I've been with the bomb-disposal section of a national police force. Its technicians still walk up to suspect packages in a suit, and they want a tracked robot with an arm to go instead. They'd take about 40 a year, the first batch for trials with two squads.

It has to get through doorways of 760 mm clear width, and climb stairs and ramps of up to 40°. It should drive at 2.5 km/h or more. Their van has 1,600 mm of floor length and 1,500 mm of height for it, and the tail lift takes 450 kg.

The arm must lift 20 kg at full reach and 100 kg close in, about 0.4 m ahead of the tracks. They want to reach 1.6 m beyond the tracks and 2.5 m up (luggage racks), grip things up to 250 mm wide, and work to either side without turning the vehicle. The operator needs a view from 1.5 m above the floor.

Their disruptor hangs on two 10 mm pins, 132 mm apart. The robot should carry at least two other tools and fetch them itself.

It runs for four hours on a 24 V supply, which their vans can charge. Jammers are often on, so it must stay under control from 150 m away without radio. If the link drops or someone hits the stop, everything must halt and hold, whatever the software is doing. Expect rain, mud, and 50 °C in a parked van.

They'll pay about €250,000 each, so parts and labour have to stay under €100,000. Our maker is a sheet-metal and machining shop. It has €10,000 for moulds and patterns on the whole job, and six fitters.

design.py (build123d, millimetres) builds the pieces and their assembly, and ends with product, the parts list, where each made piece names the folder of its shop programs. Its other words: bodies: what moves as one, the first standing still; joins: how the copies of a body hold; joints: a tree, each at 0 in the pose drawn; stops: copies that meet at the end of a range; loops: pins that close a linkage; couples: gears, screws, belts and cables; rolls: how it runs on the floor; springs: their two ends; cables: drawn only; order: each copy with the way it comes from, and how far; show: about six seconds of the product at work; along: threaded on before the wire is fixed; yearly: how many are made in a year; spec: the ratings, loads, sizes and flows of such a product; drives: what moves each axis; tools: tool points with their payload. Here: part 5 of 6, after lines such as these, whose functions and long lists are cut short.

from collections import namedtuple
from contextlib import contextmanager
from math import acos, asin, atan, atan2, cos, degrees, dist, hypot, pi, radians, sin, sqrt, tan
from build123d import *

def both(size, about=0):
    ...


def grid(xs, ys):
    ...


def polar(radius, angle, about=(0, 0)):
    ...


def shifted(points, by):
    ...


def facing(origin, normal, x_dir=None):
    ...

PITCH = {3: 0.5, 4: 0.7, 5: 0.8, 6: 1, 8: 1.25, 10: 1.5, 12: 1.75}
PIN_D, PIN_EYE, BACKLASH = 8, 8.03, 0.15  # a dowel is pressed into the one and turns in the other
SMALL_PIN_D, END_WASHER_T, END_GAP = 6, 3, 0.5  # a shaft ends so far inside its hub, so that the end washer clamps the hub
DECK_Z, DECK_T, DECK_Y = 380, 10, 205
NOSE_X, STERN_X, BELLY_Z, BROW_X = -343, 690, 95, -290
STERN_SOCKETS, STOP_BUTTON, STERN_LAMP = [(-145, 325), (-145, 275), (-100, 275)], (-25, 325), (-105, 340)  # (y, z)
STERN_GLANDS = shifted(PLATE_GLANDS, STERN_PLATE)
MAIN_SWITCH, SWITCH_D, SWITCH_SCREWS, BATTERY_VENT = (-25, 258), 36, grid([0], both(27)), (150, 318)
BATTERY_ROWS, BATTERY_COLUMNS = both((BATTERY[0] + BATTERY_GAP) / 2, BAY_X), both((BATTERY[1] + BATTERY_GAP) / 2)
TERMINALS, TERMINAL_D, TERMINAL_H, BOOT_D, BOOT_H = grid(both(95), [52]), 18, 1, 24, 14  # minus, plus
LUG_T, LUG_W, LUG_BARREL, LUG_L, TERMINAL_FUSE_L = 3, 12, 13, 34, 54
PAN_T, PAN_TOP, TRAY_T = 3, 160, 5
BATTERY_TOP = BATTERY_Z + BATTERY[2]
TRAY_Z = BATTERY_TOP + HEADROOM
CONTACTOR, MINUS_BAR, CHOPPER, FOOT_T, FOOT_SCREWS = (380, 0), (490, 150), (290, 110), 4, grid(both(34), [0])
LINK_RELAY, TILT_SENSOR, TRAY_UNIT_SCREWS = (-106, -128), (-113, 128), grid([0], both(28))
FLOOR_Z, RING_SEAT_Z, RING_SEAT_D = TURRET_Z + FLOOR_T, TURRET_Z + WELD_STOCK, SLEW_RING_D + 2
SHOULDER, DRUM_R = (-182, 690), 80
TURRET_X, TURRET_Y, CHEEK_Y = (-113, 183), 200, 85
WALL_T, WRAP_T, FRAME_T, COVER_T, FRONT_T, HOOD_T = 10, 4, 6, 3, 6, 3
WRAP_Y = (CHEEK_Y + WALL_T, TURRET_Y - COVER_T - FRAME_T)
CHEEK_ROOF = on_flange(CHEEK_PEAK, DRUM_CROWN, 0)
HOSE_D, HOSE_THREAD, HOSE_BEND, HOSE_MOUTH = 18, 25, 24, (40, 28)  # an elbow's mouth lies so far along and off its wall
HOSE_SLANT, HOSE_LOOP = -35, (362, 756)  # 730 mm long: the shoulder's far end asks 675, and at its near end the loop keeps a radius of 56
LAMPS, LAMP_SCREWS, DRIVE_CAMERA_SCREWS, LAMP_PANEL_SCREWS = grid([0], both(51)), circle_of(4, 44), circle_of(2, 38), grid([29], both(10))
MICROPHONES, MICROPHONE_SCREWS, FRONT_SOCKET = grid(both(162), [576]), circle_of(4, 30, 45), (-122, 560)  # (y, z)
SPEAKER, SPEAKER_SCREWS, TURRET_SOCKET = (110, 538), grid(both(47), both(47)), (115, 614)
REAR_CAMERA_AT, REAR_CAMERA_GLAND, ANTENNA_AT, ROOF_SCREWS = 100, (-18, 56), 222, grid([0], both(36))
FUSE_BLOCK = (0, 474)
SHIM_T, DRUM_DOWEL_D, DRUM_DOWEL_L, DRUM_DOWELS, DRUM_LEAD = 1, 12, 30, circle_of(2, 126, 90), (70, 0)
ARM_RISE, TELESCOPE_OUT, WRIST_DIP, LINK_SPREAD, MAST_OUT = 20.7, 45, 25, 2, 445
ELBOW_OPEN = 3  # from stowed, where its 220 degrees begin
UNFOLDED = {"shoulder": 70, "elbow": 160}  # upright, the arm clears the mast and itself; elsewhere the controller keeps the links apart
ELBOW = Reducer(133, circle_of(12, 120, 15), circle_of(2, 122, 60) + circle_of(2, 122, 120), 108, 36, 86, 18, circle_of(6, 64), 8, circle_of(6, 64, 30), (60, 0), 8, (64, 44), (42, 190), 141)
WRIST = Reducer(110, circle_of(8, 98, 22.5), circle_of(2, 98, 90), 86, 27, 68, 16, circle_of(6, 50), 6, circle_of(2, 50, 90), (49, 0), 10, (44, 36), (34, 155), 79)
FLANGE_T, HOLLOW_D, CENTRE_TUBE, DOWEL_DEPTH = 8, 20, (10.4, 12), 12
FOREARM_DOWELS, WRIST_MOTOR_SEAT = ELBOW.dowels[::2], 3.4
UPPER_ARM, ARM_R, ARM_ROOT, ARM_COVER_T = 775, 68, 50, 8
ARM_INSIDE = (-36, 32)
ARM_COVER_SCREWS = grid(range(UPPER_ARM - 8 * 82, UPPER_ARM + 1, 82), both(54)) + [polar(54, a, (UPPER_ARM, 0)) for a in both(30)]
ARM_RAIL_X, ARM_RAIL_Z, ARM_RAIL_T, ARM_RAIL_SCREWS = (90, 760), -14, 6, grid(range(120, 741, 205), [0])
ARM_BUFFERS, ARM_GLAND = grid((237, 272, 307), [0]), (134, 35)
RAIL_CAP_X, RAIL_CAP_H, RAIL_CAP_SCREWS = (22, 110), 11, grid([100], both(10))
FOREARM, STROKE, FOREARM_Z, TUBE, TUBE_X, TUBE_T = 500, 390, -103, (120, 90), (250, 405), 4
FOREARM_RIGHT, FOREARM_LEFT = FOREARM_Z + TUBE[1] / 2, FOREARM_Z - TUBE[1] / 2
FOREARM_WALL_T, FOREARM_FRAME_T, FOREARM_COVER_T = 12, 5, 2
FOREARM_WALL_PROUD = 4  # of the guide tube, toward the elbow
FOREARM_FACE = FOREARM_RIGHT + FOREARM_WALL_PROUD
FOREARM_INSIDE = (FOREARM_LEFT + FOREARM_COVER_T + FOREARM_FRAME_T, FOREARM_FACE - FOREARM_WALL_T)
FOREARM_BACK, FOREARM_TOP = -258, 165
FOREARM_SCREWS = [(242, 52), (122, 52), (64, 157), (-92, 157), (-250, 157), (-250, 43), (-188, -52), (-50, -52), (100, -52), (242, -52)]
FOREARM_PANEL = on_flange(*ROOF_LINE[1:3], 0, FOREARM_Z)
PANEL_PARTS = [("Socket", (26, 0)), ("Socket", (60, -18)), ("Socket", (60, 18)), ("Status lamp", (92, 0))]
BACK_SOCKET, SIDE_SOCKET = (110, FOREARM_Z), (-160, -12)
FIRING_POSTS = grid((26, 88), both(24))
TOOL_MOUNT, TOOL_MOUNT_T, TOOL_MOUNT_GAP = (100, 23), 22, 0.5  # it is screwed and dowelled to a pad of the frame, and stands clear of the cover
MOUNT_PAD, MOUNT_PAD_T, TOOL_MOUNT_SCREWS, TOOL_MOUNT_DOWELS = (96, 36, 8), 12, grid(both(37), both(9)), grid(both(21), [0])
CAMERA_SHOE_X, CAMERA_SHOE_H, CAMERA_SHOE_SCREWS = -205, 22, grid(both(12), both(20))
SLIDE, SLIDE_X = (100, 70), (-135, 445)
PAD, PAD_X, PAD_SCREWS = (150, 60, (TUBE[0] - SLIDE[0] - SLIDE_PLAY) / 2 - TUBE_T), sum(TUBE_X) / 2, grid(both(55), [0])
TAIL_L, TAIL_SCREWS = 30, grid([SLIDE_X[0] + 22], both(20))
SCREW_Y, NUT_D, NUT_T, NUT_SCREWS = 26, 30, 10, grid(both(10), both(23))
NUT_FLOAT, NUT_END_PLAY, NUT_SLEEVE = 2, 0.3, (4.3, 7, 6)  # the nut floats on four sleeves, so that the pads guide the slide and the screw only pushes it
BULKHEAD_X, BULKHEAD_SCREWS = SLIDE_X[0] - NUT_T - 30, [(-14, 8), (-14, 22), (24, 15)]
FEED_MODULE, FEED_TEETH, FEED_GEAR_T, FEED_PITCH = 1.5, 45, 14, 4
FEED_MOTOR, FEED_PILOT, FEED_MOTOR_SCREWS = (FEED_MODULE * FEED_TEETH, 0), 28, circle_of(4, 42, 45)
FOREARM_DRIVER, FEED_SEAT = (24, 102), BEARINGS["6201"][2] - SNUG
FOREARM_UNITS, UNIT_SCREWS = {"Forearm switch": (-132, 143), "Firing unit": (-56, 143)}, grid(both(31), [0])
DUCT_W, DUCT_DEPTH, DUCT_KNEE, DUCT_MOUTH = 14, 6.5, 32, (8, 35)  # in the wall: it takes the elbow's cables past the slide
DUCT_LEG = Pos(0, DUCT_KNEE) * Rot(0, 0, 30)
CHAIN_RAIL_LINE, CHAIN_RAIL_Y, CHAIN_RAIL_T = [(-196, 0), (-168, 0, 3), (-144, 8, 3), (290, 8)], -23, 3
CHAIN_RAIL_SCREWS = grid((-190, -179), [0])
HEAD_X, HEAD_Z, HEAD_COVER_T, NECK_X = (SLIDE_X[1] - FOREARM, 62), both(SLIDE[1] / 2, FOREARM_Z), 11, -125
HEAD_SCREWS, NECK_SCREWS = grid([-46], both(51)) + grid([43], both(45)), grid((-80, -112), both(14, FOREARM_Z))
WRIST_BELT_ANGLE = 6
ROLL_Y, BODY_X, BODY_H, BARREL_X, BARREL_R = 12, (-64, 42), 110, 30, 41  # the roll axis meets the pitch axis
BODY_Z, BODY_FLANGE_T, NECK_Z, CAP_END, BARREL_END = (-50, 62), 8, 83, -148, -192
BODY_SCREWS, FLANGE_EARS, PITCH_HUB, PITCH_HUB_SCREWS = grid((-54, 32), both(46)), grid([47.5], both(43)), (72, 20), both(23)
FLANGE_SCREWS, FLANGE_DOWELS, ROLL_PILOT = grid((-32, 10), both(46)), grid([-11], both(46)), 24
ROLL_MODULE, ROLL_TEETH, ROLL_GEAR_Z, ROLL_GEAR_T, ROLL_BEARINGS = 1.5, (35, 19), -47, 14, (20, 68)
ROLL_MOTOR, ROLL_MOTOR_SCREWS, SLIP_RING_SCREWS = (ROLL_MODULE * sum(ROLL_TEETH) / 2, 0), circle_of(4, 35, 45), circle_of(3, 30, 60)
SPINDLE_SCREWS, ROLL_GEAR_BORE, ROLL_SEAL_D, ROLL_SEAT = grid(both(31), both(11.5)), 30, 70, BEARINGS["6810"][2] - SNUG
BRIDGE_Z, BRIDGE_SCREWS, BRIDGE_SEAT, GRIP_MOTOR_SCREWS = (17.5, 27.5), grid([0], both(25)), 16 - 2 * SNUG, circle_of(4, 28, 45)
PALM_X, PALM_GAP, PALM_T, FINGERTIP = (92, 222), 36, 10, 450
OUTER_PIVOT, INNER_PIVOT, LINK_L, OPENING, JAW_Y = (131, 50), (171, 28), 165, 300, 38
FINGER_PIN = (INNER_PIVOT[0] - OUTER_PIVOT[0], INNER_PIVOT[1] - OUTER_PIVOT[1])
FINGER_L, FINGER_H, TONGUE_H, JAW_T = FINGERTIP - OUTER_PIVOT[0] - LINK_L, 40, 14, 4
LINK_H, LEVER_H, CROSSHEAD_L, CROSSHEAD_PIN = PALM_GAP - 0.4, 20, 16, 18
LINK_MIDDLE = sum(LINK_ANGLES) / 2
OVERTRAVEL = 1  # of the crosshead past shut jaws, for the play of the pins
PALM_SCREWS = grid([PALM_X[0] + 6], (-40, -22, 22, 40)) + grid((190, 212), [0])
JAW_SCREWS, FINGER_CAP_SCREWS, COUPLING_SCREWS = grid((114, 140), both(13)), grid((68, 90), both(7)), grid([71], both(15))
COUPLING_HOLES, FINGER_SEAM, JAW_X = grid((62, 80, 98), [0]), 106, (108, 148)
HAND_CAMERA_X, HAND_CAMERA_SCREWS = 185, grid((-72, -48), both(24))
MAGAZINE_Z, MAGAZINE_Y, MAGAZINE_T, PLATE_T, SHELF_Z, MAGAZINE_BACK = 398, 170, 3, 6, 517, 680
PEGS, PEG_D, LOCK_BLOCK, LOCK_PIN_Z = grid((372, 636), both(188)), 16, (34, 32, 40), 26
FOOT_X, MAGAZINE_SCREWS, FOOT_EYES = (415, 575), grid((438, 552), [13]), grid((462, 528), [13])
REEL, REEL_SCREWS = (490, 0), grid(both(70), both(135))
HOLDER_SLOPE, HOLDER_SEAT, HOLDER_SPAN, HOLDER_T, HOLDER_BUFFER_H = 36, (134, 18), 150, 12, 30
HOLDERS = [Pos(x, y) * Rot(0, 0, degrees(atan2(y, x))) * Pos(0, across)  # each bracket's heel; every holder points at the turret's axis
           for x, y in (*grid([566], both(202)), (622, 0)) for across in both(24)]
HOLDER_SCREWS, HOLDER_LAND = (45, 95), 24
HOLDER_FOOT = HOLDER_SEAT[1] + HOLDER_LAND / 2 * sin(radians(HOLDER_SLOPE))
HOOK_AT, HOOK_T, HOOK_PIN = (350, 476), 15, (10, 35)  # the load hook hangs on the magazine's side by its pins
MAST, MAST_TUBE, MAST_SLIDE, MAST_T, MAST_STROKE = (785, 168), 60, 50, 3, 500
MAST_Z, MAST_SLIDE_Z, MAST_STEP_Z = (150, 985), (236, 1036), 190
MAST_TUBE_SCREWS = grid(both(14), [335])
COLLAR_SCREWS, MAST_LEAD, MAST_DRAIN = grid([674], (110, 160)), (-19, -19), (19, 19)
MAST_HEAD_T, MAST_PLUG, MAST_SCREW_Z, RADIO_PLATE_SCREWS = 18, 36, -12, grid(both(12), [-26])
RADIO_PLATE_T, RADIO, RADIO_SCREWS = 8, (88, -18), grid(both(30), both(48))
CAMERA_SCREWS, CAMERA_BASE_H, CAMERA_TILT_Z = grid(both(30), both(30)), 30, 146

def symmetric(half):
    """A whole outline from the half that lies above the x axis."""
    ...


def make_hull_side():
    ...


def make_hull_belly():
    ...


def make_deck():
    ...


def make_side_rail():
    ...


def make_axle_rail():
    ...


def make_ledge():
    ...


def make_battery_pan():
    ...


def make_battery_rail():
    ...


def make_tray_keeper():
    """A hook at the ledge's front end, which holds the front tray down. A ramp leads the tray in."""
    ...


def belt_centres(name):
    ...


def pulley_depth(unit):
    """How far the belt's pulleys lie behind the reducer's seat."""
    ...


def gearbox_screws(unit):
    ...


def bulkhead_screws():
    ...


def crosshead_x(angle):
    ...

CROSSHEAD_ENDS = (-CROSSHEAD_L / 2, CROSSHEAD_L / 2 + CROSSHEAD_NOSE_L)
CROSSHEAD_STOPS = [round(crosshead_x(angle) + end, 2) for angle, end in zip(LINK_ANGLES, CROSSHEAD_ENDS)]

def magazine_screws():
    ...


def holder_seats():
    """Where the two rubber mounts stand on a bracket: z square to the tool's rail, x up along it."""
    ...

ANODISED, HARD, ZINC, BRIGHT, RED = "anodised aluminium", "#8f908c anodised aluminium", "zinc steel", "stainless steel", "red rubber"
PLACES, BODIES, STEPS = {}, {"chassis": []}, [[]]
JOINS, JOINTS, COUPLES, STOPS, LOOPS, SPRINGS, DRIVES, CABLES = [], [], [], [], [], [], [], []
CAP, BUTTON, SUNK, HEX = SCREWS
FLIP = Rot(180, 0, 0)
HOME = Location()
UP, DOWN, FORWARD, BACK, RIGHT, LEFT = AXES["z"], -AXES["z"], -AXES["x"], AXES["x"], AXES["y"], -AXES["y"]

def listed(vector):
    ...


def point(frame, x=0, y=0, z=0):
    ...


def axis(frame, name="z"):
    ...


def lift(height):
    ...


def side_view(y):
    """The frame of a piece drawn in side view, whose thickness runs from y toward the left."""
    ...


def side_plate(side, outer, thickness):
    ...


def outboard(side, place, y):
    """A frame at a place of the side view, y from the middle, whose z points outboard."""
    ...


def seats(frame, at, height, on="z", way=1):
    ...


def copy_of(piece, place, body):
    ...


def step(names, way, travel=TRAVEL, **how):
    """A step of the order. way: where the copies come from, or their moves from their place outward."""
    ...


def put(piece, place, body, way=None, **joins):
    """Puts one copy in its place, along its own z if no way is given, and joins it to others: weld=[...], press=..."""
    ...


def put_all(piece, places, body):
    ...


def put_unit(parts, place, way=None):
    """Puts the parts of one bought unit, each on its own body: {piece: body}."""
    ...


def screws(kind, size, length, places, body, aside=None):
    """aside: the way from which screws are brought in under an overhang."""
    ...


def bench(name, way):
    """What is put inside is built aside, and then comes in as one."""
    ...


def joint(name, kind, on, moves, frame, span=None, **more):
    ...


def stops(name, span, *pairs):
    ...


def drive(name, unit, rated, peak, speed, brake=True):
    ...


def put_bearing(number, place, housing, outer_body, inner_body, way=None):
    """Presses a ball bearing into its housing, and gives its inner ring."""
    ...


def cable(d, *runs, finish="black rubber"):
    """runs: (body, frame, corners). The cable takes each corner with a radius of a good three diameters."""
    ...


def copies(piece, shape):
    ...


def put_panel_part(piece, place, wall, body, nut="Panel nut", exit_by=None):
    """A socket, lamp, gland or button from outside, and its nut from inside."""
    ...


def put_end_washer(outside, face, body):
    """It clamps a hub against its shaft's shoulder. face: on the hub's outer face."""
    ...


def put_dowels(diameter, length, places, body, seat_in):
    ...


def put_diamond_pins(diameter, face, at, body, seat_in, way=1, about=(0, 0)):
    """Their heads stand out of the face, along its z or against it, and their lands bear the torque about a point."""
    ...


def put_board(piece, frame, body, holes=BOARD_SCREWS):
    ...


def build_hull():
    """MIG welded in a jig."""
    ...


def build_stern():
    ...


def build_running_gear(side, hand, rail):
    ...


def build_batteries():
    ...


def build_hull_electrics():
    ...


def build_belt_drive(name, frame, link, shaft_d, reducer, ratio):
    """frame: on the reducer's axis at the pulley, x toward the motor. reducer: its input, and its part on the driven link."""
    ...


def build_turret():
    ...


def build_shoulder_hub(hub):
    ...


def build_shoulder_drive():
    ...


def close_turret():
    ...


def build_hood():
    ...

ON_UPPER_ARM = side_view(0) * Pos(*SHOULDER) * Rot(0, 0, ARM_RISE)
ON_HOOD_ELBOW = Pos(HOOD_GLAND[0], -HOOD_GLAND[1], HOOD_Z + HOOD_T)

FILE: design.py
ON_ARM_ELBOW = ON_UPPER_ARM * Pos(*ARM_GLAND, ARM_INSIDE[1] + ELBOW.wall) * Rot(0, 0, HOSE_SLANT)
ON_FOREARM = facing(point(ON_UPPER_ARM, UPPER_ARM, 0, FOREARM_WALL_PROUD), RIGHT, FORWARD)
ON_SLIDE = ON_FOREARM * Pos(TELESCOPE_OUT, 0, FOREARM_Z)
ON_HEAD = ON_FOREARM * Pos(FOREARM + TELESCOPE_OUT, 0)
ON_HAND = ON_HEAD * lift(ROLL_Y) * Rot(0, 0, -WRIST_DIP) * Rot(-90, 0, 0)
ON_WRIST = facing(ON_HAND.position, axis(ON_HAND, "x"), RIGHT)
ON_SCREW = facing(point(ON_FOREARM, BULKHEAD_X, SCREW_Y, FOREARM_Z), FORWARD, UP)


def build_hollow_joint(name, unit, frame, wall, slant, turn, link, moves, gearbox_seat):
    """frame: on the reducer's seat, x toward the motor but for the belt's slant. turn: how the output stands."""
    driven, to_motor = name.lower(), frame * Rot(0, 0, slant)
    put_diamond_pins(SMALL_PIN_D, frame, unit.pins, link, wall)
    case = copy_of(f"{name} reducer case", frame, link)
    output = copy_of(f"{name} reducer output", frame * Rot(0, 0, turn), moves)
    shaft = copy_of(f"{name} reducer input", to_motor, f"{driven} input")
    with bench(f"{driven} reducer", axis(frame)):  # the warm rotor drops on against a gauge, and grips as it cools
        step([output, case, shaft], axis(frame))
        put(f"{name} encoder rotor", frame * lift(FLANGE_T + 1), moves, press=output)
    screws(CAP, 5, 16, seats(frame, unit.screws, FLANGE_T), link)
    put(f"{name} encoder stator", frame * lift(FLANGE_T), link, glue=case)
    pulleys = to_motor * lift(-pulley_depth(unit)) * FLIP
    at_motor = pulleys * Pos(belt_centres(name), 0, -1) * Rot(0, 0, slant)
    motor = [copy_of(f"{name} gearmotor", at_motor, link), copy_of(f"{name} gearmotor shaft", at_motor * Rot(0, 0, -slant), f"{driven} motor")]
    step(motor, axis(at_motor))
    screws(BUTTON, 4, 12 if gearbox_seat < 7 else 16, seats(at_motor, gearbox_screws(unit), -unit.gearbox[1] - gearbox_seat, way=-1), link)
    build_belt_drive(name, pulleys, link, HOLLOW_D, (shaft, output), unit.ratio)
    return motor


def build_upper_arm():
    right, left = ARM_INSIDE
    hub = put("Shoulder hub", ON_UPPER_ARM, "upper arm")
    wrap = put("Arm wrap", ON_UPPER_ARM, "upper arm", weld=hub)
    plate = put("Arm plate", ON_UPPER_ARM * lift(left), "upper arm", weld=[hub, wrap])
    put("Arm frame", ON_UPPER_ARM * lift(right) * FLIP, "upper arm", weld=[hub, wrap])
    build_shoulder_hub(hub)
    put_panel_part("Hose fitting", ON_ARM_ELBOW, ELBOW.wall, "upper arm", "Hose nut", [axis(ON_ARM_ELBOW, "x") * 60, RIGHT * 120])
    for side in both(1):
        rail = ON_UPPER_ARM * Pos(0, side * ARM_R, ARM_RAIL_Z) * Rot(-90 * side, 0, 0)
        put("Arm rail", rail, "upper arm")
        screws(BUTTON, 4, 10, seats(rail, ARM_RAIL_SCREWS, ARM_RAIL_T), "upper arm")
    put_all("Arm buffer", seats(rail, ARM_BUFFERS, ARM_RAIL_T), "upper arm")
    put("Rail cap", rail * lift(ARM_RAIL_T), "upper arm")
    screws(SUNK, 4, 16, seats(rail, RAIL_CAP_SCREWS, ARM_RAIL_T + RAIL_CAP_H), "upper arm")
    frame = ON_UPPER_ARM * Pos(UPPER_ARM, 0, left + ELBOW.wall) * Rot(0, 0, 180)
    motor = build_hollow_joint("Elbow", ELBOW, frame, plate, 0, -ARM_RISE, "upper arm", "forearm", ELBOW.wall)
    put("Elbow ring", frame, "upper arm", press="Elbow reducer case-1")
    cover = ON_UPPER_ARM * lift(right - FRAME_T) * FLIP
    put("Arm cover", cover, "upper arm")
    screws(SUNK, 4, 16, seats(cover, ARM_COVER_SCREWS, ARM_COVER_T), "upper arm")
    leaning = 90 - ARM_RISE  # the shoulder's range counts from upright
    joint("shoulder", "hinge", "turret", "upper arm", ON_UPPER_ARM, (leaning - 85, leaning + 144))
    joint("elbow", "hinge", "upper arm", "forearm", ON_FOREARM * lift(FOREARM_FACE), both(110, 110 - ELBOW_OPEN), after={"shoulder": UNFOLDED["shoulder"]})
    drive("elbow", motor, 450, 620, 12.8)


def build_forearm():
    wall = put("Forearm wall", ON_FOREARM * lift(FOREARM_INSIDE[1]), "forearm")
    roof = put("Forearm roof", ON_FOREARM, "forearm", LEFT, weld=wall)
    keel = put("Forearm keel", ON_FOREARM, "forearm", LEFT, weld=[wall, roof])
    frame = put("Forearm frame", ON_FOREARM * lift(FOREARM_LEFT + FOREARM_COVER_T), "forearm", LEFT, weld=[roof, keel])
    middle = ON_FOREARM * lift(FOREARM_Z)
    tube = put("Guide tube", middle, "forearm", FORWARD, weld=[wall, roof, keel, frame])
    put("Tube band", ON_FOREARM * lift(FOREARM_RIGHT), "forearm", weld=tube)
    flush = ON_FOREARM * Pos(*TOOL_MOUNT, FOREARM_INSIDE[0]) * FLIP
    block = put("Mount pad", flush, "forearm", weld=frame)  # welded through from inside, and dressed flush
    put_dowels(PIN_D, 20, seats(flush, TOOL_MOUNT_DOWELS, 1), "forearm", block)
    put_diamond_pins(PIN_D, ON_FOREARM * lift(FOREARM_FACE), FOREARM_DOWELS, "forearm", wall)
    for quarter in range(4):
        inward = middle * Rot(90 * quarter, 0, 0) * Pos(PAD_X, 0, TUBE_T - TUBE[1 - quarter % 2] / 2)
        with bench(f"guide pad {quarter + 1}", FORWARD):
            guide = put("Guide pad", inward, "forearm")
            for place in seats(inward, PAD_SCREWS, 0):
                put("Insert", place, "forearm", -axis(inward), press=guide)
        screws(BUTTON, 5, 8, seats(inward, PAD_SCREWS, -TUBE_T, way=-1), "forearm")
    put("Grommet", facing(point(ON_FOREARM, CAMERA_SHOE_X, FOREARM_TOP - WRAP_T, FOREARM_Z), UP), "forearm", [DOWN * 30, LEFT * 120], press=roof)
    put("Wiper", facing(point(middle, TUBE_X[1]), FORWARD, UP), "forearm", glue=tube)
    for piece, place in PANEL_PARTS:
        at = ON_FOREARM * FOREARM_PANEL * Pos(*place)
        put_panel_part(piece, at, WRAP_T, "forearm", exit_by=[BACK * 50, LEFT * 120])
    put_all("Firing post", seats(ON_FOREARM * FOREARM_PANEL, FIRING_POSTS, 0), "forearm")
    put_panel_part("Socket", seats(ON_FOREARM, [BACK_SOCKET], FOREARM_BACK, "x", -1)[0], WRAP_T, "forearm", exit_by=[FORWARD * 20, LEFT * 120])
    for piece, place in FOREARM_UNITS.items():
        foot = ON_FOREARM * Pos(*place, FOREARM_INSIDE[1]) * FLIP
        put(piece, foot, "forearm", [LEFT * 10, DOWN * 20, LEFT * 120])
        screws(BUTTON, 3, 8, seats(foot, UNIT_SCREWS, FOOT_T), "forearm")
    with bench("feed drive", LEFT):
        block = put("Bulkhead", ON_SCREW, "forearm")
        put_bearing("6201", ON_SCREW, block, "forearm", "lead screw", BACK)
        put("Feed spacer", ON_SCREW * lift(10), "lead screw")
        put_bearing("6201", ON_SCREW * lift(20), block, "forearm", "lead screw")
        at_motor = ON_SCREW * Pos(*FEED_MOTOR)
        motor = put_unit({"Feed gearmotor": "forearm", "Feed gearmotor shaft": "feed motor"}, at_motor * lift(8) * FLIP, FORWARD)
        screws(SUNK, 4, 16, seats(at_motor, FEED_MOTOR_SCREWS, 0, way=-1), "forearm")
        put("Feed gear", at_motor * lift(-1) * FLIP, "feed motor")
        put_end_washer(16, at_motor * lift(-1 - FEED_GEAR_T) * FLIP, "feed motor")
    screws(SUNK, 5, 20, seats(ON_FOREARM, bulkhead_screws(), FOREARM_FACE), "forearm")
    put_board("Driver board", ON_FOREARM * Pos(*FOREARM_DRIVER, FOREARM_INSIDE[1]) * FLIP * Rot(0, 0, 90), "forearm")
    joint("lead screw", "hinge", "forearm", "lead screw", ON_SCREW)
    joint("feed motor", "hinge", "forearm", "feed motor", at_motor)
    drive("telescope", motor, 1400, 2500, 30)

def build_finger(side):
    """One finger on its parallel links; the outer link's fork takes the crosshead's pin."""
    hand, half = "left" if side > 0 else "right", ON_HAND * Rot(90 - 90 * side, 0, 0)
    outer, inner, finger = (f"{hand} {part}" for part in ("outer link", "inner link", "finger"))
    tip = half * Pos(*polar(LINK_L, LINK_SPREAD, OUTER_PIVOT))
    with bench(finger, axis(half, "y")):
        put("Finger", tip, finger)
        inside, outside = tip * Pos(0, JAW_T - JAW_Y) * Rot(90, 0, 0), tip * Pos(0, -10) * Rot(-90, 0, 0)
        put("Jaw pad", inside, finger)
        screws(CAP, 4, 25, seats(outside, JAW_SCREWS, -3), finger)
        put("Coupling plate", inside, finger)
        screws(SUNK, 3, 8, seats(inside, COUPLING_SCREWS, 3), finger)
        put("Finger cap", outside, finger)
        screws(BUTTON, 3, 8, seats(outside, FINGER_CAP_SCREWS, 1.5), finger)
        for piece, body, pivot in (("Inner link", inner, INNER_PIVOT), ("Outer link", outer, OUTER_PIVOT)):
            root = half * Pos(*pivot) * Rot(0, 0, LINK_SPREAD)
            link = put(piece, root, body, -axis(root, "x"))
            put("Dowel 8x35", root * Pos(LINK_L, 0, -17.5), body, press=link)
            joint(body, "hinge", "hand", body, root)
    joint(finger, "hinge", outer, finger, tip)
    upright = listed(axis(half))
    LOOPS.append({"between": [inner, finger], "at": point(tip, *FINGER_PIN), "axis": upright})
    LOOPS.append({"type": "slot", "between": [outer, "crosshead"], "at": point(half, crosshead_x(LINK_SPREAD), CROSSHEAD_PIN), "axis": upright,
                  "along": listed(fork := axis(half * Rot(0, 0, LINK_SPREAD - LINK_MIDDLE), "y"))})
    STEPS[-1][-1]["from"] = listed(fork)


def build_gripper():
    ahead, up = axis(ON_WRIST), axis(ON_HAND)
    spindle = put("Roll spindle", ON_WRIST, "hand")
    put("Roll key", ON_WRIST * lift(ROLL_GEAR_Z + 1), "hand", RIGHT, press=spindle)
    with bench("grip drive", ahead):  # it comes out forward once the palm's plates are unscrewed, and the wrist stays shut
        motor = put_unit({"Grip gearmotor": "hand", "Grip screw": "grip screw"}, ON_WRIST * lift(PALM_X[0]))
        put("Palm back", ON_HAND, "hand", ahead)
        screws(SUNK, 4, 16, seats(ON_WRIST, GRIP_MOTOR_SCREWS, CROSSHEAD_STOPS[0] - OVERTRAVEL), "hand")
    screws(SUNK, 5, 16, seats(ON_WRIST, SPINDLE_SCREWS, CROSSHEAD_STOPS[0] - OVERTRAVEL), "hand")
    at_nut = ON_HAND * Pos(crosshead_x(LINK_SPREAD), 0)
    with bench("crosshead", ahead):
        nut = put("Crosshead", at_nut, "crosshead")
        for y in both(CROSSHEAD_PIN):
            put("Dowel 8x35", at_nut * Pos(0, y, -17.5), "crosshead", press=nut)
    plates = []
    for face in (ON_HAND * FLIP, ON_HAND):
        plates.append(put("Palm plate", face * lift(PALM_GAP / 2), "hand"))
        screws(CAP, 5, 16, seats(face, PALM_SCREWS[:4], PALM_GAP / 2 + 4.5), "hand")
        if face is not ON_HAND:
            web = put("Palm web", ON_HAND, "hand", ahead)
        screws(CAP, 5, 10, seats(face, PALM_SCREWS[4:], PALM_GAP / 2 + 4.5), "hand")
    for side in both(1):
        build_finger(side)
    for pin in put_all("Dowel 8x55", seats(ON_HAND, symmetric([OUTER_PIVOT, INNER_PIVOT]), -27.5), "hand"):
        JOINS.extend([pin, plate, "press"] for plate in plates)
    camera = ON_HAND * Pos(HAND_CAMERA_X, 0, PALM_GAP / 2 + PALM_T)
    put_unit(dict.fromkeys(("Hand camera", "Hand camera lens", "Rangefinder window"), "hand"), camera, up)
    screws(CAP, 4, 16, seats(camera, HAND_CAMERA_SCREWS, 8), "hand")
    span = [stop - end - crosshead_x(LINK_SPREAD) for stop, end in zip(CROSSHEAD_STOPS, CROSSHEAD_ENDS)]
    joint("grip", "slide", "hand", "crosshead", facing(at_nut.position, ahead), span)
    stops("grip", span, ("Jaw pad-1", "Jaw pad-2"), (nut, web))
    joint("grip screw", "hinge", "hand", "grip screw", ON_WRIST * lift(PALM_X[0]))
    COUPLES.append({"follows": "grip screw", "drive": "grip", "ratio": -360 / PITCH[12], "between": [motor[1], nut]})
    drive("grip", motor, 6400, 7000, 1.45)
    return spindle


def build_wrist():
    ahead, (rear_seat, front_seat) = axis(ON_WRIST), ROLL_BEARINGS
    housing = put("Wrist housing", ON_WRIST, "wrist")
    rings = [put_bearing("6810", ON_WRIST * lift(height), housing, "wrist", "hand", way) for height, way in ((rear_seat, -ahead), (front_seat, ahead))]
    put("Roll seal", ON_WRIST * lift(front_seat + 7), "wrist", press=housing)
    with bench("gripper", ahead):
        spindle = build_gripper()
    JOINS.extend([ring, spindle, "press"] for ring in rings)
    put("Circlip 50", ON_WRIST * lift(rear_seat) * FLIP, "hand")
    put("Roll encoder stator", ON_WRIST * lift(rear_seat) * FLIP, "wrist", glue=housing)
    put("Roll encoder rotor", ON_WRIST * lift(rear_seat - 4) * FLIP, "hand", press=spindle)
    gear = put("Roll gear", ON_WRIST * lift(ROLL_GEAR_Z), "hand", -ahead, press=spindle)
    sleeve = put("Slip ring coupling", ON_WRIST * lift(ROLL_GEAR_Z - 1), "hand", -ahead, press=spindle)
    put_dowels(SMALL_PIN_D, 16, seats(ON_WRIST, FLANGE_DOWELS[:1], BODY_Z[0] + 9, way=-1), "wrist", housing)
    put_diamond_pins(SMALL_PIN_D, ON_WRIST * lift(BODY_Z[0]), FLANGE_DOWELS[1:], "wrist", housing, way=-1, about=FLANGE_DOWELS[0])
    plate = ON_WRIST * lift(BODY_Z[0] - BODY_FLANGE_T)
    at_motor = plate * Pos(*ROLL_MOTOR)
    with bench("roll drive", -ahead):
        put("Wrist flange", plate, "wrist")
        _, rotor = put_unit({"Slip ring": "wrist", "Slip ring rotor": "hand"}, plate, -ahead)
        screws(CAP, 3, 10, seats(plate, SLIP_RING_SCREWS, -3, way=-1), "wrist")
        motor = put_unit({"Roll gearmotor": "wrist", "Roll gearmotor shaft": "roll motor"}, at_motor, -ahead)
        screws(SUNK, 4, 16, seats(at_motor, ROLL_MOTOR_SCREWS, BODY_FLANGE_T), "wrist")
        pinion = put("Roll pinion", ON_WRIST * Pos(*ROLL_MOTOR, ROLL_GEAR_Z), "roll motor", press=motor[1])
        foot = at_motor * lift(BODY_FLANGE_T)
        with bench("pinion bridge", ahead):
            bridge = put("Pinion bridge", foot, "wrist")
            put("Needle bearing", foot * lift(BRIDGE_Z[0]), "wrist", -ahead, press=bridge)
        screws(CAP, 4, 16, seats(at_motor, BRIDGE_SCREWS, 0, way=-1), "wrist")
    JOINS.append([rotor, sleeve, "press"])
    screws(CAP, 5, 20, seats(plate, FLANGE_SCREWS, 0, way=-1), "wrist")
    put("Wrist cap", ON_WRIST, "wrist", -ahead)
    screws(CAP, 5, 25, seats(plate, BODY_SCREWS, -6, way=-1), "wrist")
    joint("wrist roll", "hinge", "wrist", "hand", ON_WRIST * lift(front_seat))
    joint("roll motor", "hinge", "wrist", "roll motor", at_motor)
    COUPLES.append({"follows": "roll motor", "drive": "wrist roll", "ratio": -ROLL_TEETH[0] / ROLL_TEETH[1], "between": [pinion, gear]})
    drive("wrist roll", motor, 30, 45, 62)


def build_slide():
    with bench("wrist head", FORWARD):
        head = put("Wrist head", ON_HEAD, "slide")
        frame = ON_HEAD * lift(HEAD_Z[1]) * Rot(0, 0, 180)
        motor = build_hollow_joint("Wrist", WRIST, frame, head, WRIST_BELT_ANGLE, -WRIST_DIP, "slide", "wrist", WRIST_MOTOR_SEAT)
        cover = ON_HEAD * lift(HEAD_Z[0]) * FLIP
        put("Head cover", cover, "slide")
        screws(CAP, 4, 12, seats(cover, HEAD_SCREWS, 5), "slide")
    put("Slide", ON_SLIDE, "slide", BACK)
    tail = facing(point(ON_SLIDE, SLIDE_X[0]), FORWARD, UP)
    with bench("lead screw", BACK):
        put("Tail block", tail, "slide")
        step([copy_of("Lead nut", tail * Pos(SCREW_Y, 0), "slide"), copy_of("Lead screw", ON_SCREW, "lead screw")], BACK)
        for place in seats(tail * Pos(SCREW_Y, 0), NUT_SCREWS, 0, way=-1):
            put("Nut sleeve", place, "slide")
            put_end_washer(16, place * lift(NUT_SLEEVE[2]), "slide")
        screw_end = tail * Pos(SCREW_Y, 0, TAIL_L + STROKE - TELESCOPE_OUT)
        collar = put("Stop collar", screw_end, "lead screw")
        put("Dowel 4x24", screw_end * Pos(-12, 0, 6) * Rot(0, 90, 0), "lead screw", press=[collar, "Lead screw-1"])
    for side in both(1):
        screws(SUNK, 5, 10, seats(ON_SLIDE, TAIL_SCREWS, side * SLIDE[0] / 2, "y", side), "slide")
        screws(SUNK, 5, 12, seats(ON_HEAD, NECK_SCREWS, side * SLIDE[0] / 2, "y", side), "slide")
    hub = ON_HEAD * lift(HEAD_Z[1] + WRIST.height) * Rot(0, 0, -WRIST_DIP)
    with bench("pitch hub", axis(hub)):
        block = put("Pitch hub", hub, "wrist")
        put_dowels(PIN_D, 20, seats(hub, WRIST.dowels[:1], 10, way=-1), "wrist", block)
        put_diamond_pins(PIN_D, hub, WRIST.dowels[1:], "wrist", block, way=-1)
    screws(CAP, 6, 25, seats(hub, WRIST.bolts, 13), "wrist")
    with bench("wrist", RIGHT):
        build_wrist()
    for way in both(1):
        screws(CAP, 5, 20, seats(hub, grid(PITCH_HUB_SCREWS, [PITCH_HUB[1] - 7]), way * (BODY_H / 2 - 9), "y", way), "wrist")
    joint("wrist", "hinge", "slide", "wrist", ON_HEAD * lift(HEAD_Z[1]), (WRIST_DIP - 95, WRIST_DIP + 120), after=UNFOLDED)
    drive("wrist", motor, 120, 240, 22)


def build_arm():
    build_upper_arm()
    with bench("forearm", LEFT):
        build_forearm()
    screws(SUNK, 8, 25, seats(ON_FOREARM, ELBOW.bolts, FOREARM_INSIDE[1], way=-1), "forearm")
    rail = ON_FOREARM * Pos(0, CHAIN_RAIL_Y, FOREARM_INSIDE[1]) * Rot(-90, 0, 0)
    put("Chain rail", rail, "forearm", [LEFT * 10, FORWARD * 700])
    screws(BUTTON, 4, 10, seats(rail, CHAIN_RAIL_SCREWS, CHAIN_RAIL_T, "y"), "forearm")
    with bench("slide", FORWARD):
        build_slide()
    off_the_end = [BACK * 24, UP * 40, LEFT * 120]
    put("Shim ring", ON_SCREW * FLIP, "lead screw", off_the_end)
    put("Feed key", ON_SCREW * lift(-13), "lead screw", [UP * 6, LEFT * 120], press="Lead screw-1")
    gear = put("Feed gear", ON_SCREW * lift(-1) * FLIP, "lead screw", off_the_end)
    put("Thin nut M12", ON_SCREW * lift(-1 - FEED_GEAR_T) * FLIP, "lead screw", off_the_end)
    span = (-TELESCOPE_OUT, STROKE - TELESCOPE_OUT)
    joint("telescope", "slide", "forearm", "slide", facing(point(ON_FOREARM, PAD_X, 0, FOREARM_Z), FORWARD), span)
    stops("telescope", span, ("Lead nut-1", "Bulkhead-1"), ("Lead nut-1", "Stop collar-1"))
    COUPLES.append({"follows": "lead screw", "drive": "telescope", "ratio": -360 / FEED_PITCH, "between": ["Lead screw-1", "Lead nut-1"], "unit": True})
    COUPLES.append({"follows": "feed motor", "drive": "lead screw", "ratio": -1, "between": ["Feed gear-1", gear]})
    with bench("forearm cover", LEFT):
        put("Forearm cover", ON_FOREARM * lift(FOREARM_LEFT), "forearm")
        put_panel_part("Socket", seats(ON_FOREARM, [SIDE_SOCKET], FOREARM_LEFT, way=-1)[0], FOREARM_COVER_T, "forearm")
    screws(BUTTON, 4, 6, seats(ON_FOREARM, FOREARM_SCREWS, FOREARM_LEFT, way=-1), "forearm")
    mount = ON_FOREARM * Pos(*TOOL_MOUNT, FOREARM_LEFT - TOOL_MOUNT_GAP) * Rot(0, 180, 0)
    put("Tool mount", mount, "forearm")
    screws(CAP, 6, 20, seats(mount, TOOL_MOUNT_SCREWS, 13), "forearm")
    shoe = facing(point(ON_FOREARM, CAMERA_SHOE_X, FOREARM_TOP, FOREARM_Z), UP, FORWARD)
    put("Camera shoe", shoe, "forearm")
    screws(CAP, 4, 20, seats(shoe, CAMERA_SHOE_SCREWS, 15), "forearm")
    build_camera("arm camera", shoe * lift(CAMERA_SHOE_H), "forearm")


ON_MAST = Pos(*MAST, MAST_SLIDE_Z[1] + MAST_OUT)


def build_camera(name, frame, body):
    pan, tilt = f"{name} pan", f"{name} tilt"
    base, yoke, head, _ = put_unit({"Camera base": body, "Camera yoke": pan, "Camera head": tilt, "Camera lens": tilt}, frame)
    for end in both(1):
        screws(CAP, 4, 30, seats(frame, [p for p in CAMERA_SCREWS if p[0] * end > 0], 22), body, axis(frame, "x") * end)
    joint(pan, "hinge", body, pan, frame * lift(20), both(180))
    joint(tilt, "hinge", pan, tilt, frame * Pos(0, -44, CAMERA_TILT_Z) * Rot(90, 0, 0), (-40, 90))
    drive(pan, (base, yoke), 1, 2, 60)
    drive(tilt, (yoke, head), 1, 2, 60)


def build_magazine():
    with bench("magazine", UP):
        base = put("Magazine base", lift(MAGAZINE_Z - PLATE_T), "chassis")
        for peg in PEGS:
            put("Lock block", Pos(*peg, MAGAZINE_Z), "chassis", weld=base)
        put("Fibre reel", Pos(*REEL, MAGAZINE_Z), "chassis")
        screws(CAP, 6, 12, seats(Pos(*REEL, MAGAZINE_Z), REEL_SCREWS, 6), "chassis")
        with bench("magazine box", UP):
            hood = put("Magazine hood", side_view(0), "chassis")
            sides = []
            for side in both(1):
                sides.append(put("Magazine side", side_plate(side, MAGAZINE_Y, MAGAZINE_T), "chassis", RIGHT * side, weld=hood))
                foot = Pos(0, side * MAGAZINE_Y, MAGAZINE_Z + PLATE_T / 2) * Rot(90 - 90 * side, 0, 0) * lift(-PLATE_T / 2)
                put("Magazine foot", foot, "chassis", RIGHT * side, weld=sides[-1])
            put("Magazine back", facing((MAGAZINE_BACK - MAGAZINE_T, 0, 0), BACK, RIGHT), "chassis", weld=sides)
            put("Magazine shelf", lift(SHELF_Z), "chassis", weld=sides)
            for place in HOLDERS:
                heel = place * side_view(0) * Pos(0, SHELF_Z + PLATE_T)
                put("Holder bracket", heel, "chassis", UP)
                screws(CAP, 5, 35, seats(heel, grid(HOLDER_SCREWS, [0]), HOLDER_FOOT, "y"), "chassis")
                mounts = [heel * frame for frame in holder_seats()]
                put_all("Holder mount", mounts, "chassis")
                put("Holder rail", mounts[0] * lift(HOLDER_BUFFER_H), "chassis")
                screws(SUNK, 6, 12, [mount * lift(HOLDER_BUFFER_H + PLATE_T) for mount in mounts], "chassis")
        screws(HEX, 6, 12, seats(HOME, magazine_screws(), MAGAZINE_Z + PLATE_T), "chassis")
        put_all("Eye bolt", seats(HOME, symmetric(shifted(FOOT_EYES, (0, MAGAZINE_Y))), MAGAZINE_Z + PLATE_T), "chassis")
    for number, (x, y) in enumerate(PEGS, 1):
        way = FORWARD if x < REEL[0] else BACK
        place = facing((x, y, MAGAZINE_Z + LOCK_PIN_Z), way, RIGHT) * lift(LOCK_BLOCK[0] / 2)
        pin, _ = put_unit({"Lock pin": "chassis", "Lock pin button": "chassis"}, place, [way * 46, RIGHT * y])
        JOINS.append([pin, f"Lock block-{number}", "snap"])  # balls that only its button frees
    at_side = outboard(-1, HOOK_AT, MAGAZINE_Y)
    with bench("load hook", LEFT):
        hook = put("Load hook", at_side, "chassis")
        put_dowels(*HOOK_PIN, seats(at_side, COUPLING_HOLES[::2], (HOOK_T - HOOK_PIN[1]) / 2), "chassis", hook)
    screws(CAP, 4, 20, seats(at_side, COUPLING_HOLES[1:2], HOOK_T), "chassis")


def build_mast():
    foot = Pos(*MAST, MAST_Z[0])
    with bench("mast", UP):
        tube = put("Mast tube", Pos(*MAST), "chassis")
        put("Mast collar", lift(DECK_Z), "chassis", DOWN, weld=tube)
        plate = put("Mast foot", foot * lift(-PLATE_T), "chassis", DOWN, weld=tube)
        put("Grommet", foot * Pos(*MAST_LEAD, -PLATE_T), "chassis", DOWN, press=plate)
        put("Mast bush", Pos(*MAST, MAST_Z[1]), "chassis", glue=tube)
        put_all("Blanking screw", seats(Pos(*MAST), MAST_TUBE_SCREWS, MAST_TUBE / 2, "y"), "chassis")
        actuator = [copy_of("Mast actuator", foot, "chassis"), copy_of("Mast actuator rod", foot * lift(MAST_OUT), "mast")]
        step(actuator, UP)
        screws(CAP, 8, 20, [foot * lift(-PLATE_T) * FLIP], "chassis")
        with bench("mast slide", UP):
            put("Mast slide", ON_MAST, "mast")
            put("Mast head", ON_MAST, "mast")
            for side in both(1):
                screws(BUTTON, 5, 12, seats(ON_MAST, [(0, MAST_SCREW_Z)], side * MAST_SLIDE / 2, "x", side), "mast")
        screws(CAP, 8, 50, [ON_MAST * lift(2)], "mast")
        face = MAST_SLIDE / 2 + RADIO_PLATE_T
        put("Radio plate", ON_MAST * side_view(face), "mast", RIGHT)
        screws(BUTTON, 5, 20, seats(ON_MAST, RADIO_PLATE_SCREWS, face, "y"), "mast")
        radio = ON_MAST * facing((RADIO[0], face, RADIO[1]), RIGHT, FORWARD)
        put("Radio", radio, "mast")
        screws(CAP, 4, 30, seats(radio, RADIO_SCREWS, 26), "mast")
        build_camera("mast camera", ON_MAST * lift(MAST_HEAD_T) * Rot(0, 0, 180), "mast")
    screws(BUTTON, 8, 16, seats(HOME, COLLAR_SCREWS, DECK_Z + 8), "chassis")
    span = (-MAST_OUT, MAST_STROKE - MAST_OUT)
    joint("mast", "slide", "chassis", "mast", Pos(*MAST, MAST_Z[1]), span)
    stops("mast", span, actuator)
    drive("mast", actuator, 400, 600, 20)


def in_hull(*corners):
    return "chassis", HOME, corners


def on_tray(*corners):
    return "chassis", lift(TRAY_Z + TRAY_T), corners


def in_turret(*corners):
    return "turret", HOME, corners


def in_arm(*corners):
    return "upper arm", ON_UPPER_ARM, corners


def in_forearm(*corners):
    return "forearm", ON_FOREARM, corners


def wire_batteries():
    flat, lug, hose = BATTERY_TOP + TERMINAL_H + LUG_BARREL / 2, 17, BATTERY_TOP + 3.2
    front, *link, back = [x + along for x in BATTERY_ROWS for along, _ in TERMINALS]
    from_lug, from_fuse = (BATTERY_COLUMNS[1] + TERMINALS[0][1] - length for length in (LUG_L, TERMINAL_FUSE_L))
    (y, z), stud = MAIN_SWITCH, STERN_X - 45
    for side in both(1):  # each side's two batteries in series
        cable(10, in_hull(*[(x, side * (from_lug - bow), flat) for x, bow in ((link[0], 0), (link[0], 32), (link[1], 32), (link[1], 0))]))
    cable(10, in_hull((front, -from_fuse, flat), (front, y - 6, flat), (505, y - 6, flat), (590, y - 6, z - 8), (stud, y - 6, z - 8)), finish=RED)  # each string from its fuse to the switch
    cable(10, in_hull((back, from_fuse, flat), (back, 36, flat), (505, 36, flat), (590, y + 6, z - 8), (stud, y + 6, z - 8)), finish=RED)
    for start, lane, across, end in (((front, from_lug), 20, 550, 142), ((back, -from_lug), -70, 563, 157)):  # and to the minus bar
        cable(10, in_hull((*start, flat), (start[0], lane, flat), (across, lane, flat), (across, end - 58, flat)), on_tray((across, end, lug), (518, end, lug)))
    cable(10, in_hull((stud, y, z + 9), (590, y, z + 9)), on_tray((590, 0, lug), (508, 0, lug)), finish=RED)  # main switch to main fuse
    for d, ends in ((10, [(452, 0), (407, 0)]), (10, [(380, 27), (380, 62), (414, 62)]), (10, [(380, -27), (380, -62), (414, -62)]),
                    (8, [(353, 0), (318, 0)]), (4, [(364, -22), (338, -60), (318, -60)])):  # contactor; from it the amplifiers, the arm's fuse and the mast's
        cable(d, on_tray(*[(*end, lug) for end in ends]), finish=RED)
    cable(10, on_tray((480, 135, lug), (480, 122, lug)))  # and back
    cable(10, on_tray((430, 42, 28), (430, -42, 28)))
    cable(6, on_tray((364, 22, 22), (350, 100, 22), (318, 100, 20)), finish=RED)  # brake chopper
    cable(6, on_tray((318, 120, 14), (370, 120, 14), (400, 129, 14), (440, 129, 14), (462, 140, 14)))
    cable(4, on_tray((458, 15, 9), (458, 34, 9), (350, 34, 9), (335, 60, lug), (318, 60, lug)), finish=RED)  # logic fuse
    cable(5, in_hull((STERN_X - 13, -148, 325), (580, -148, 325)), on_tray((550, -148, lug), (518, -148, lug)), finish=RED)  # charging socket, its fuse, and back
    cable(5, on_tray((518, -136, 24), (548, -136, 30), (548, -40, 30), (610, -40, 30)), in_hull((610, -40, z + 2), (stud, -40, z + 2)), finish=RED)
    cable(5, in_hull((STERN_X - 13, -142, 325), (580, -138, 325)), on_tray((545, -112, 14), (506, -112, 14)))
    to_vent = [(512, 162, hose), (540, 162, 296), (620, 162, 296), (650, *BATTERY_VENT), (STERN_X - 13, *BATTERY_VENT)]
    cable(6, in_hull((link[0], 162, hose), *to_vent), finish="#d0d0cc plastic")  # a hose takes the batteries' gas out; its tees aren't drawn
    cable(6, in_hull((link[0], -162, hose), (512, -162, hose), (540, -150, 250), (540, 120, 250), (550, 162, 296)), finish="#d0d0cc plastic")


def wire_hull():
    plug, low, high, wall = 18, 14, 24, STERN_X - 13
    cable(4, on_tray((262, 60, plug), (200, 60, plug), (175, 94, plug), (147, 94, plug)), finish=RED)  # power board
    cable(4, on_tray((462, 140, high), (200, 140, high), (170, 86, high), (147, 86, 21)))
    cable(4, on_tray((262, -60, plug), (225, -60, plug), (200, -125, plug), (30, -125, plug), (30, -96, plug), (52, -96, plug)), finish=RED)  # hull's driver, and its bus
    cable(4, on_tray((414, -100, plug), (230, -132, plug), (22, -132, plug), (22, -84, plug), (52, -84, plug)))
    cable(4, on_tray((-40, -68, low), (52, -72, low)))
    cable(5, on_tray((LINK_RELAY[0], -106, low), (LINK_RELAY[0], -75, low)))  # link relay: network, 12 V and the coils' circuit
    cable(4, on_tray((TILT_SENSOR[0], 106, 12), (TILT_SENSOR[0], 75, 12)))  # tilt sensor
    for outlet, y in ((111, 68), (68, 52)):  # the computer's rail, and the mast camera's, which its port passes on
        cable(4, on_tray((53, outlet, low), (10, outlet, low), (-20, y, low), (-40, y, low)))
    cable(4, in_hull((STERN_X - 40, *STOP_BUTTON), (600, *STOP_BUTTON)), on_tray((570, -25, 36), (420, -34, 36), (240, -34, 26), (121, 20, 26), (121, 52, plug)))  # stop loop
    cable(4, on_tray((108, 52, plug), (108, 38, plug), (-40, 38, low)))
    cable(4, on_tray((95, 52, low), (95, 26, 9), (335, 26, 9), (357, 15, 9)))
    cable(4, on_tray((147, 112, low), (190, 112, low), (240, 80, 10), (414, 80, 10)))  # brake rail, to the right amplifier and on with the bus
    cable(4, on_tray((442, 42, 26), (442, -42, 26)))
    for y in both(80):  # track motors, and their brakes and encoders
        cable(10, on_tray((506, y, 11), (548, y, 9)), in_hull((574, y, 338)))
        cable(6, on_tray((506, y, high)), in_hull((588, y, 353)))
    _, data, reel = STERN_SOCKETS
    cable(5, in_hull((wall, *data), (600, -177, data[1])), on_tray((600, -177, high), (-82, -177, high), (-82, -75, plug)))  # to the computer
    cable(4, in_hull((wall, *STERN_LAMP), (660, *STERN_LAMP)), on_tray((660, -171, high), (-70, -171, high), (-70, -75, plug)))
    for d, x, end in ((5, -58, -75), (4, 79, -108)):  # the reel's socket: network and 12 V to the computer, the winder to the driver
        cable(d, in_hull((wall, *reel), (660, *reel), (660, -164, 255), (560, -164, 255)), on_tray((560, -164, high), (x, -164, high), (x, end, 21)))
    cable(6, in_hull((REEL[0] + 25, 140, 503), (620, 140, 503), (640, 100, 450), (MAGAZINE_BACK, 100, 450)))  # fibre reel
    cable(12, in_hull((MAGAZINE_BACK, 100, 450), (752, 100, 450), (752, reel[0], 420), (752, *reel), (STERN_X + 20, *reel)), finish="#d0d0cc plastic")
    (x, y), (upper, lower) = MAST, STERN_GLANDS
    cable(6, on_tray((121, -108, high), (121, -148, high), (222, -148, 26), (222, 34, 36.5), (585, 34, 36.5)),
          in_hull((585, 24, lower[1]), (640, *lower), (735, *lower), (735, 70, 112), (x - 19, y - 19, 112), (x - 19, y - 19, 165), (x - 14, y - 14, 185)))  # mast actuator
    dock = ON_MAST.position.Z + RADIO[1] - 108
    chains = [[in_hull((x + 39, y + 24 - across, 850), (x + 39, y + 24 - across, 690), (x + 128, y + 56 - across, 690)), ("mast", HOME, [(x + 128, y + 56 - across, dock)])]
              for across in (0, 14)]  # the bend moves half as far as the mast; here it stands
    cable(7, on_tray((-70, 75, plug), (-70, 172, high), (612, 172, high), (612, 36, 30)),
          in_hull((612, *upper), (750, *upper), (x + 49, y - 50, upper[1]), (x + 49, y - 50, 410), (x + 34, y - 24, 480), (x + 34, y - 24, 880), (x + 39, y + 24, 880)), *chains[0])  # computer to radio
    for chain in chains:  # the two cheeks of its carrier
        cable(14, *chain, finish="black plastic")
    cable(6, ("mast", ON_MAST * Pos(RADIO[0], 53, RADIO[1]), [(56, 0, -65), (56, 0, 20), (37, 0, 20)]), finish="#b4b6b8 plastic")  # dock to radio
    cable(5, ("mast", ON_MAST, [(70, 33, 44), (70, 0, 40), (38, 0, 40)]))  # mast camera


def wire_turret():
    plug, fuses = -WRAP_Y[0] - 16, FUSE_BLOCK[1] + 15
    # The four through the bore are torsion cables for +/-360 degrees a metre; they lie loose on the tray, and are clamped only at their ends.
    cable(8, on_tray((262, 0, 17), (225, 0, 14), (185, -42, 12), (40, -42, 12), (14, 0, 12), (14, 0, 40)), in_turret((14, 0, 535), (14, -115, 535), (14, -115, fuses)), finish=RED)
    cable(8, on_tray((462, 152, 18), (40, 152, 18), (-14, 110, 22), (-14, 2, 22), (-14, 2, 50)), in_turret((-14, 2, 548), (-4, -115, 548), (-4, -115, fuses)))
    cable(7, on_tray((-94, 75, 16), (-94, 125, 8), (0, 125, 8), (0, -14, 8), (0, -14, 45)),
          in_turret((0, -14, 540), (8, 116, 540), (8, 116, 640), (47, 116, 640)))  # CAN and network
    cable(6, on_tray((53, 81, 18), (28, 81, 24), (28, 138, 30), (-28, 138, 30), (-28, 50, 30), (2, 14, 30), (2, 14, 50)),
          in_turret((2, 14, 526), (16, 128, 526), (16, 128, 640), (47, 128, 640)))  # two 12 V rails, and the brake rail
    cable(7, in_turret((28, plug, 478), (70, plug, 478), (70, plug, 505)))  # fuse block to amplifier, and to driver
    cable(6, in_turret((-20, plug, fuses), (-28, plug, 657), (-8, plug, 657)))
    cable(4, in_turret((52, 104, 630), (26, 104, 568), (26, -128, 568), (-4, -128, 675), (-4, plug, 675)))  # CAN and brake rail: hub, driver, amplifier
    cable(4, in_turret((88, plug, 671), (125, plug, 671), (125, plug, 585)))
    cable(9, in_turret((95, -114, 505), (95, -114, 472), (156, -114, 472), (156, 126, 472), (60, 126, 472), (30, 126, 505), (-13, 126, 505)))  # shoulder motor
    cable(6, in_turret((16, plug, 637), (16, plug, 558), (16, -24, 558), (67, -24, 558)))  # slew motor
    cable(4, in_turret((-87, 0, FLOOR_Z), (-87, 0, 476), (-44, -40, 528), (-40, plug, 528), (-40, plug, 707), (11, plug, 707), (11, plug, 694)))  # slew encoder
    lead = SHOULDER[0] + DRUM_LEAD[0]
    cable(4, in_turret((lead, -64, SHOULDER[1]), (lead, plug, SHOULDER[1]), (-60, plug, 714), (26, plug, 714), (26, plug, 694)))  # shoulder encoder
    for k, y in enumerate((LAMPS[1][1], 0, LAMPS[0][1])):  # lamps and driving camera
        x = 24 + 6 * k
        cable(4, in_turret((-82 if y else -76, y, 546), (-58 + 6 * k, y, 546), (-58 + 6 * k, 80 - 6 * k, 546), (x, 80 - 6 * k, 546), (x, 130, 546), (x + 40, 130, 630)))
    face = TURRET_X[0] + 10
    cable(4, in_turret((face, *MICROPHONES[1]), (60, *MICROPHONES[1]), (90, 130, 630)))
    for k, start in enumerate(([(face + 3, *FRONT_SOCKET), (-70, *FRONT_SOCKET), (-2, -140, 568)], [(face, *MICROPHONES[0]), (3, MICROPHONES[0][0], 568)],
                               [(TURRET_SOCKET[0], y, TURRET_SOCKET[1]) for y in (13 - TURRET_Y, -145)] + [(8, -145, 568)])):  # left microphone and both sockets
        x, z = 5 * k - 2, 682 - 5 * k
        cable(4, in_turret(*start, (x, 107, 568), (x + 5, 107, 620), (x + 24, 107, 640), (x + 24, 107, z), (47, 107, z)))
    cable(4, in_turret((SPEAKER[0], TURRET_Y - 30, SPEAKER[1]), (SPEAKER[0], 120, SPEAKER[1]), (96, 120, 630)))
    cable(3, ("turret", Pos(TURRET_X[0], *FRONT_SOCKET), [(-12, 0, -76), (-12, 0, -92), (-7, 26, -92), (-7, 26, -15), (-7, 13, -15)]))  # the front plug's tether
    roof = side_view(sum(WRAP_Y) / 2) * CHEEK_ROOF
    for along, drop, end in ((REAR_CAMERA_AT, 70, 680), (ANTENNA_AT, 24, 690)):
        cable(4, ("turret", roof, [(along, 0, 0), (along, 0, -drop)]), in_turret(*([(47, 130, end)] if drop > 50 else [(75, 120, 732), (75, 120, end)])))
    cable(6, ("turret", roof * Pos(REAR_CAMERA_AT, *REAR_CAMERA_GLAND), [(25, 0, 0), (50, 0, 0), (50, 0, -40), (25, 0, -40)]))  # rear camera's head to its foot

def wire_arm():
    (reach, height), (rear, top), (x, y, hood) = HOSE_MOUTH, HOSE_LOOP, ON_HOOD_ELBOW.position
    loop = [in_turret((rear, y, hood + height), (rear, y - 4, top)), ("upper arm", ON_ARM_ELBOW, [(reach + 12, 0, height)])]
    cable(HOSE_D, ("turret", ON_HOOD_ELBOW, [(reach, 0, height)]), *loop, ("upper arm", ON_ARM_ELBOW, [(reach, 0, height)]), finish="black plastic")
    gearbox = UPPER_ARM - belt_centres("Elbow")
    motor = gearbox - ELBOW.gearbox[0] / 2 - ELBOW.motor[1]
    cable(12, in_turret((14, -123, 478), (14, -162, 480), (150, -162, 488), (152, -70, 488), (x - 3.5, y - 3, 500), (x - 3.5, y, hood + height + 0.5)), *loop,
          ("upper arm", ON_ARM_ELBOW, [(-3.5, 0, height + 0.5), (-2, 0, -50)]), in_arm((240, 0, -10), (motor, 0, 10)))  # the arm's loom, from the fuse block to the elbow's motor
    cable(6, in_turret((61, -116, 640), (66, -138, 636), (66, -138, 482), (28, -120, 482)))  # to the block's terminals: its cores from the driver, and from the hub
    cable(6, in_turret((60, 112, 630), (38, 112, 566), (38, -120, 566), (24, -119, 489)))
    cable(2.5, in_arm((UPPER_ARM - 53.5, 7.5, 53), *[(UPPER_ARM - ELBOW.lead[0], 0, z) for z in (53, 15)], (gearbox + 45, -45, 15), (motor - 10, -45, 15), (motor - 40, -5, 12)))  # elbow encoder
    duct, switch = FOREARM_FACE - DUCT_DEPTH / 2, FOREARM_UNITS["Forearm switch"]
    for d, (x, y), lane, beside, finish, onward in (  # on through the elbow's centre tube: signals to the forearm's switch, and 24 V to its driver
            (6, (0, 2.1), 0, -42.8, "black rubber", [(-15, 58, -134), (*switch, -134), (*switch, -106)]),
            (3.5, (1.8, -2.7), 4.9, -40, RED, [(-11, 59, -95), (38, 134, -95), (38, 144, -88)]),
            (3.5, (-1.8, -2.7), -4.9, -44, "black rubber", [(-19, 55, -95), (26, 134, -95), (26, 144, -88)])):
        cable(d, in_arm(*[(motor - 4 + x, 2 * y, z) for z in (5, beside)], (UPPER_ARM - x, y, beside)), in_forearm((x, y, duct), (lane, 18 + d, duct)),
              ("forearm", ON_FOREARM * DUCT_LEG, [(lane, -lane / 4, duct), (lane, 27 + d / 2, duct)]), in_forearm(*onward), finish=finish)


def wire_forearm():
    lower, panel = FOREARM_INSIDE[1] - 20, ON_FOREARM * FOREARM_PANEL
    cable(4, in_forearm((-105, 143, lower), (-83, 143, lower)))  # CAN: switch, firing unit, driver
    cable(4, in_forearm((-29, 135, lower), (12, 140, lower)))
    cable(6, in_forearm((47, 81, lower - 4), (20, 84, lower - 3), (-17, 92, lower - 3)))  # feed motor
    cable(5, in_forearm((CAMERA_SHOE_X, FOREARM_TOP + CAMERA_SHOE_H, FOREARM_Z), (CAMERA_SHOE_X, 140, FOREARM_Z), (-159, 140, -98)))  # arm camera to the switch
    # To the firing unit: the arming plug's socket, the disruptor's socket, and the panel
    cable(4, in_forearm((FOREARM_BACK + 13, *BACK_SOCKET), (-222, *BACK_SOCKET), (-215, 151, -122), (-66, 151, -122), (-66, 151, -106)))
    cable(4, in_forearm((*SIDE_SOCKET, FOREARM_LEFT + 13), (*SIDE_SOCKET, -120), (-205, -8, -120), (-236, 40, -112), (FOREARM_BACK + 15, BACK_SOCKET[0] - 2, FOREARM_Z)))
    cable(5, ("forearm", panel, [(24, 0, -22), (102, 0, -22)]), in_forearm((58, 140, -135), (-48, 140, -135), (-48, 140, -106)))
    for (along, across), tail in [(place, -13) for _, place in PANEL_PARTS] + [(place, -8) for place in FIRING_POSTS]:
        cable(3, ("forearm", panel, [(along, across, tail), (along, 0, -21)]))
    # Two cables in an energy chain. It lies on its rail, turns back inside the slide, and ends on the tail block; its bend moves half as far as the slide.
    # The drives' cable has five cores: 2 x 1 mm2, the brake rail and CAN fill half of its jacket. The hand camera's has six thin ones.
    fixed, back, bend, anchor = FOREARM_INSIDE[1] - 14.5, FOREARM_Z - 21, 140 + TELESCOPE_OUT / 2, SLIDE_X[0] + TAIL_L + 6 - FOREARM
    for way, start in ((-1, [(47, 104, lower), (47, 104, -141), (-204, 104, -141)]), (1, [(-159, 134, -78), (-204, 134, -76)])):
        y, turn, lane, in_tube = CHAIN_RAIL_Y + 3.5 * way, anchor + 3 * way, 15 - 3 * way, -2.55 * way
        chain = [in_forearm((SLIDE_X[0], y, fixed), (bend, y, fixed), (bend, y, back)), ("slide", ON_HEAD, [(anchor + 20, y, back)])]
        cable(7, *chain, finish="black plastic")
        cable(5, in_forearm(*start, (-204, y, fixed + 6), (-168, y, fixed + 6), (-145, y, fixed)), *chain,
              ("slide", ON_HEAD, [(turn, y, back), (turn, lane, -131), (-52, lane, -131), (-28, in_tube, -143.5), (0, in_tube, -143.5), (0, in_tube, -60)]),
              ("wrist", ON_WRIST, [(-33, -in_tube, 0), (-33, -in_tube, -120), (0, -in_tube, -120), (0, -in_tube, -98)]))
    cable(4, ("slide", ON_HEAD, [(-250, 16, -129), (-255, 0, -108)]))  # their branches: wrist motor and encoder, roll motor and encoder
    cable(2.5, ("slide", ON_HEAD, [(-43.3, 8, -54.5), *[(-WRIST.lead[0], 0, z) for z in (-54.5, -100)], (-60, 8, -112), (-62, 12, -129)]))
    cable(4, ("wrist", ON_WRIST, [(6, 0, -98), (6, 0, -112), (12, 0, -130)]))
    cable(3, ("wrist", ON_WRIST, [(-33, 0, -30), (-30, 16, -10), (-30, 16, 9)]))
    cable(4, ("hand", ON_HAND, [(-38, 0, -1.5), (2, 0, -1.5)]))  # from the slip ring: grip motor, and camera
    cable(2.5, ("hand", ON_HAND, [(-38, 0, 3), (0, 0, 3), (0.5, 0, 19.75), (94, 0, 19.75), (110, 0, 28)]))
    for side, hand in ((1, "left"), (-1, "right")):  # on from the camera's foot to the fingers, for a powered tool
        link, over = ON_HAND * Pos(OUTER_PIVOT[0], side * OUTER_PIVOT[1]) * Rot(0, 0, side * LINK_SPREAD), LINK_H / 2 + 1.3
        cable(2.5, ("hand", ON_HAND, [(125, side * 32, 34), (125, side * OUTER_PIVOT[1], 34)]), (f"{hand} outer link", link, [(40, 0, 33), (62, 0, over), (140, 0, over)]),
              (f"{hand} finger", link * Pos(LINK_L, 0), [(5, 0, 38), (60, -side * 24, 38), (60, -side * 24, FINGER_H / 2)]))


def build_robot():
    build_hull()
    for side, hand, rail in ((-1, "left", "Axle rail-1"), (1, "right", "Axle rail-2")):
        build_running_gear(side, hand, rail)
    build_stern()
    build_batteries()
    build_hull_electrics()
    build_turret()
    build_hood()
    build_mast()
    build_magazine()
    with bench("arm", UP):
        build_arm()
    build_shoulder_drive()
    close_turret()
    wire_batteries()
    wire_hull()
    wire_turret()
    wire_arm()
    wire_forearm()


build_robot()

if __name__ == "__main__":
    assembly = Compound(children=[
        *copies("Hull belly", make_hull_belly()),  # Hull belly
        *copies("Battery pan", make_battery_pan()),  # Battery pan
        *copies("Hull side", make_hull_side()),  # Hull side
        *copies("Battery rail", make_battery_rail()),  # Battery rail
        *copies("Ledge", make_ledge()),  # Ledge
        *copies("Tray keeper", make_tray_keeper()),  # Tray keeper
        *copies("Axle rail", make_axle_rail()),  # Axle rail
        *copies("Side rail", make_side_rail()),  # Side rail
        *copies("Deck", make_deck()),  # Deck
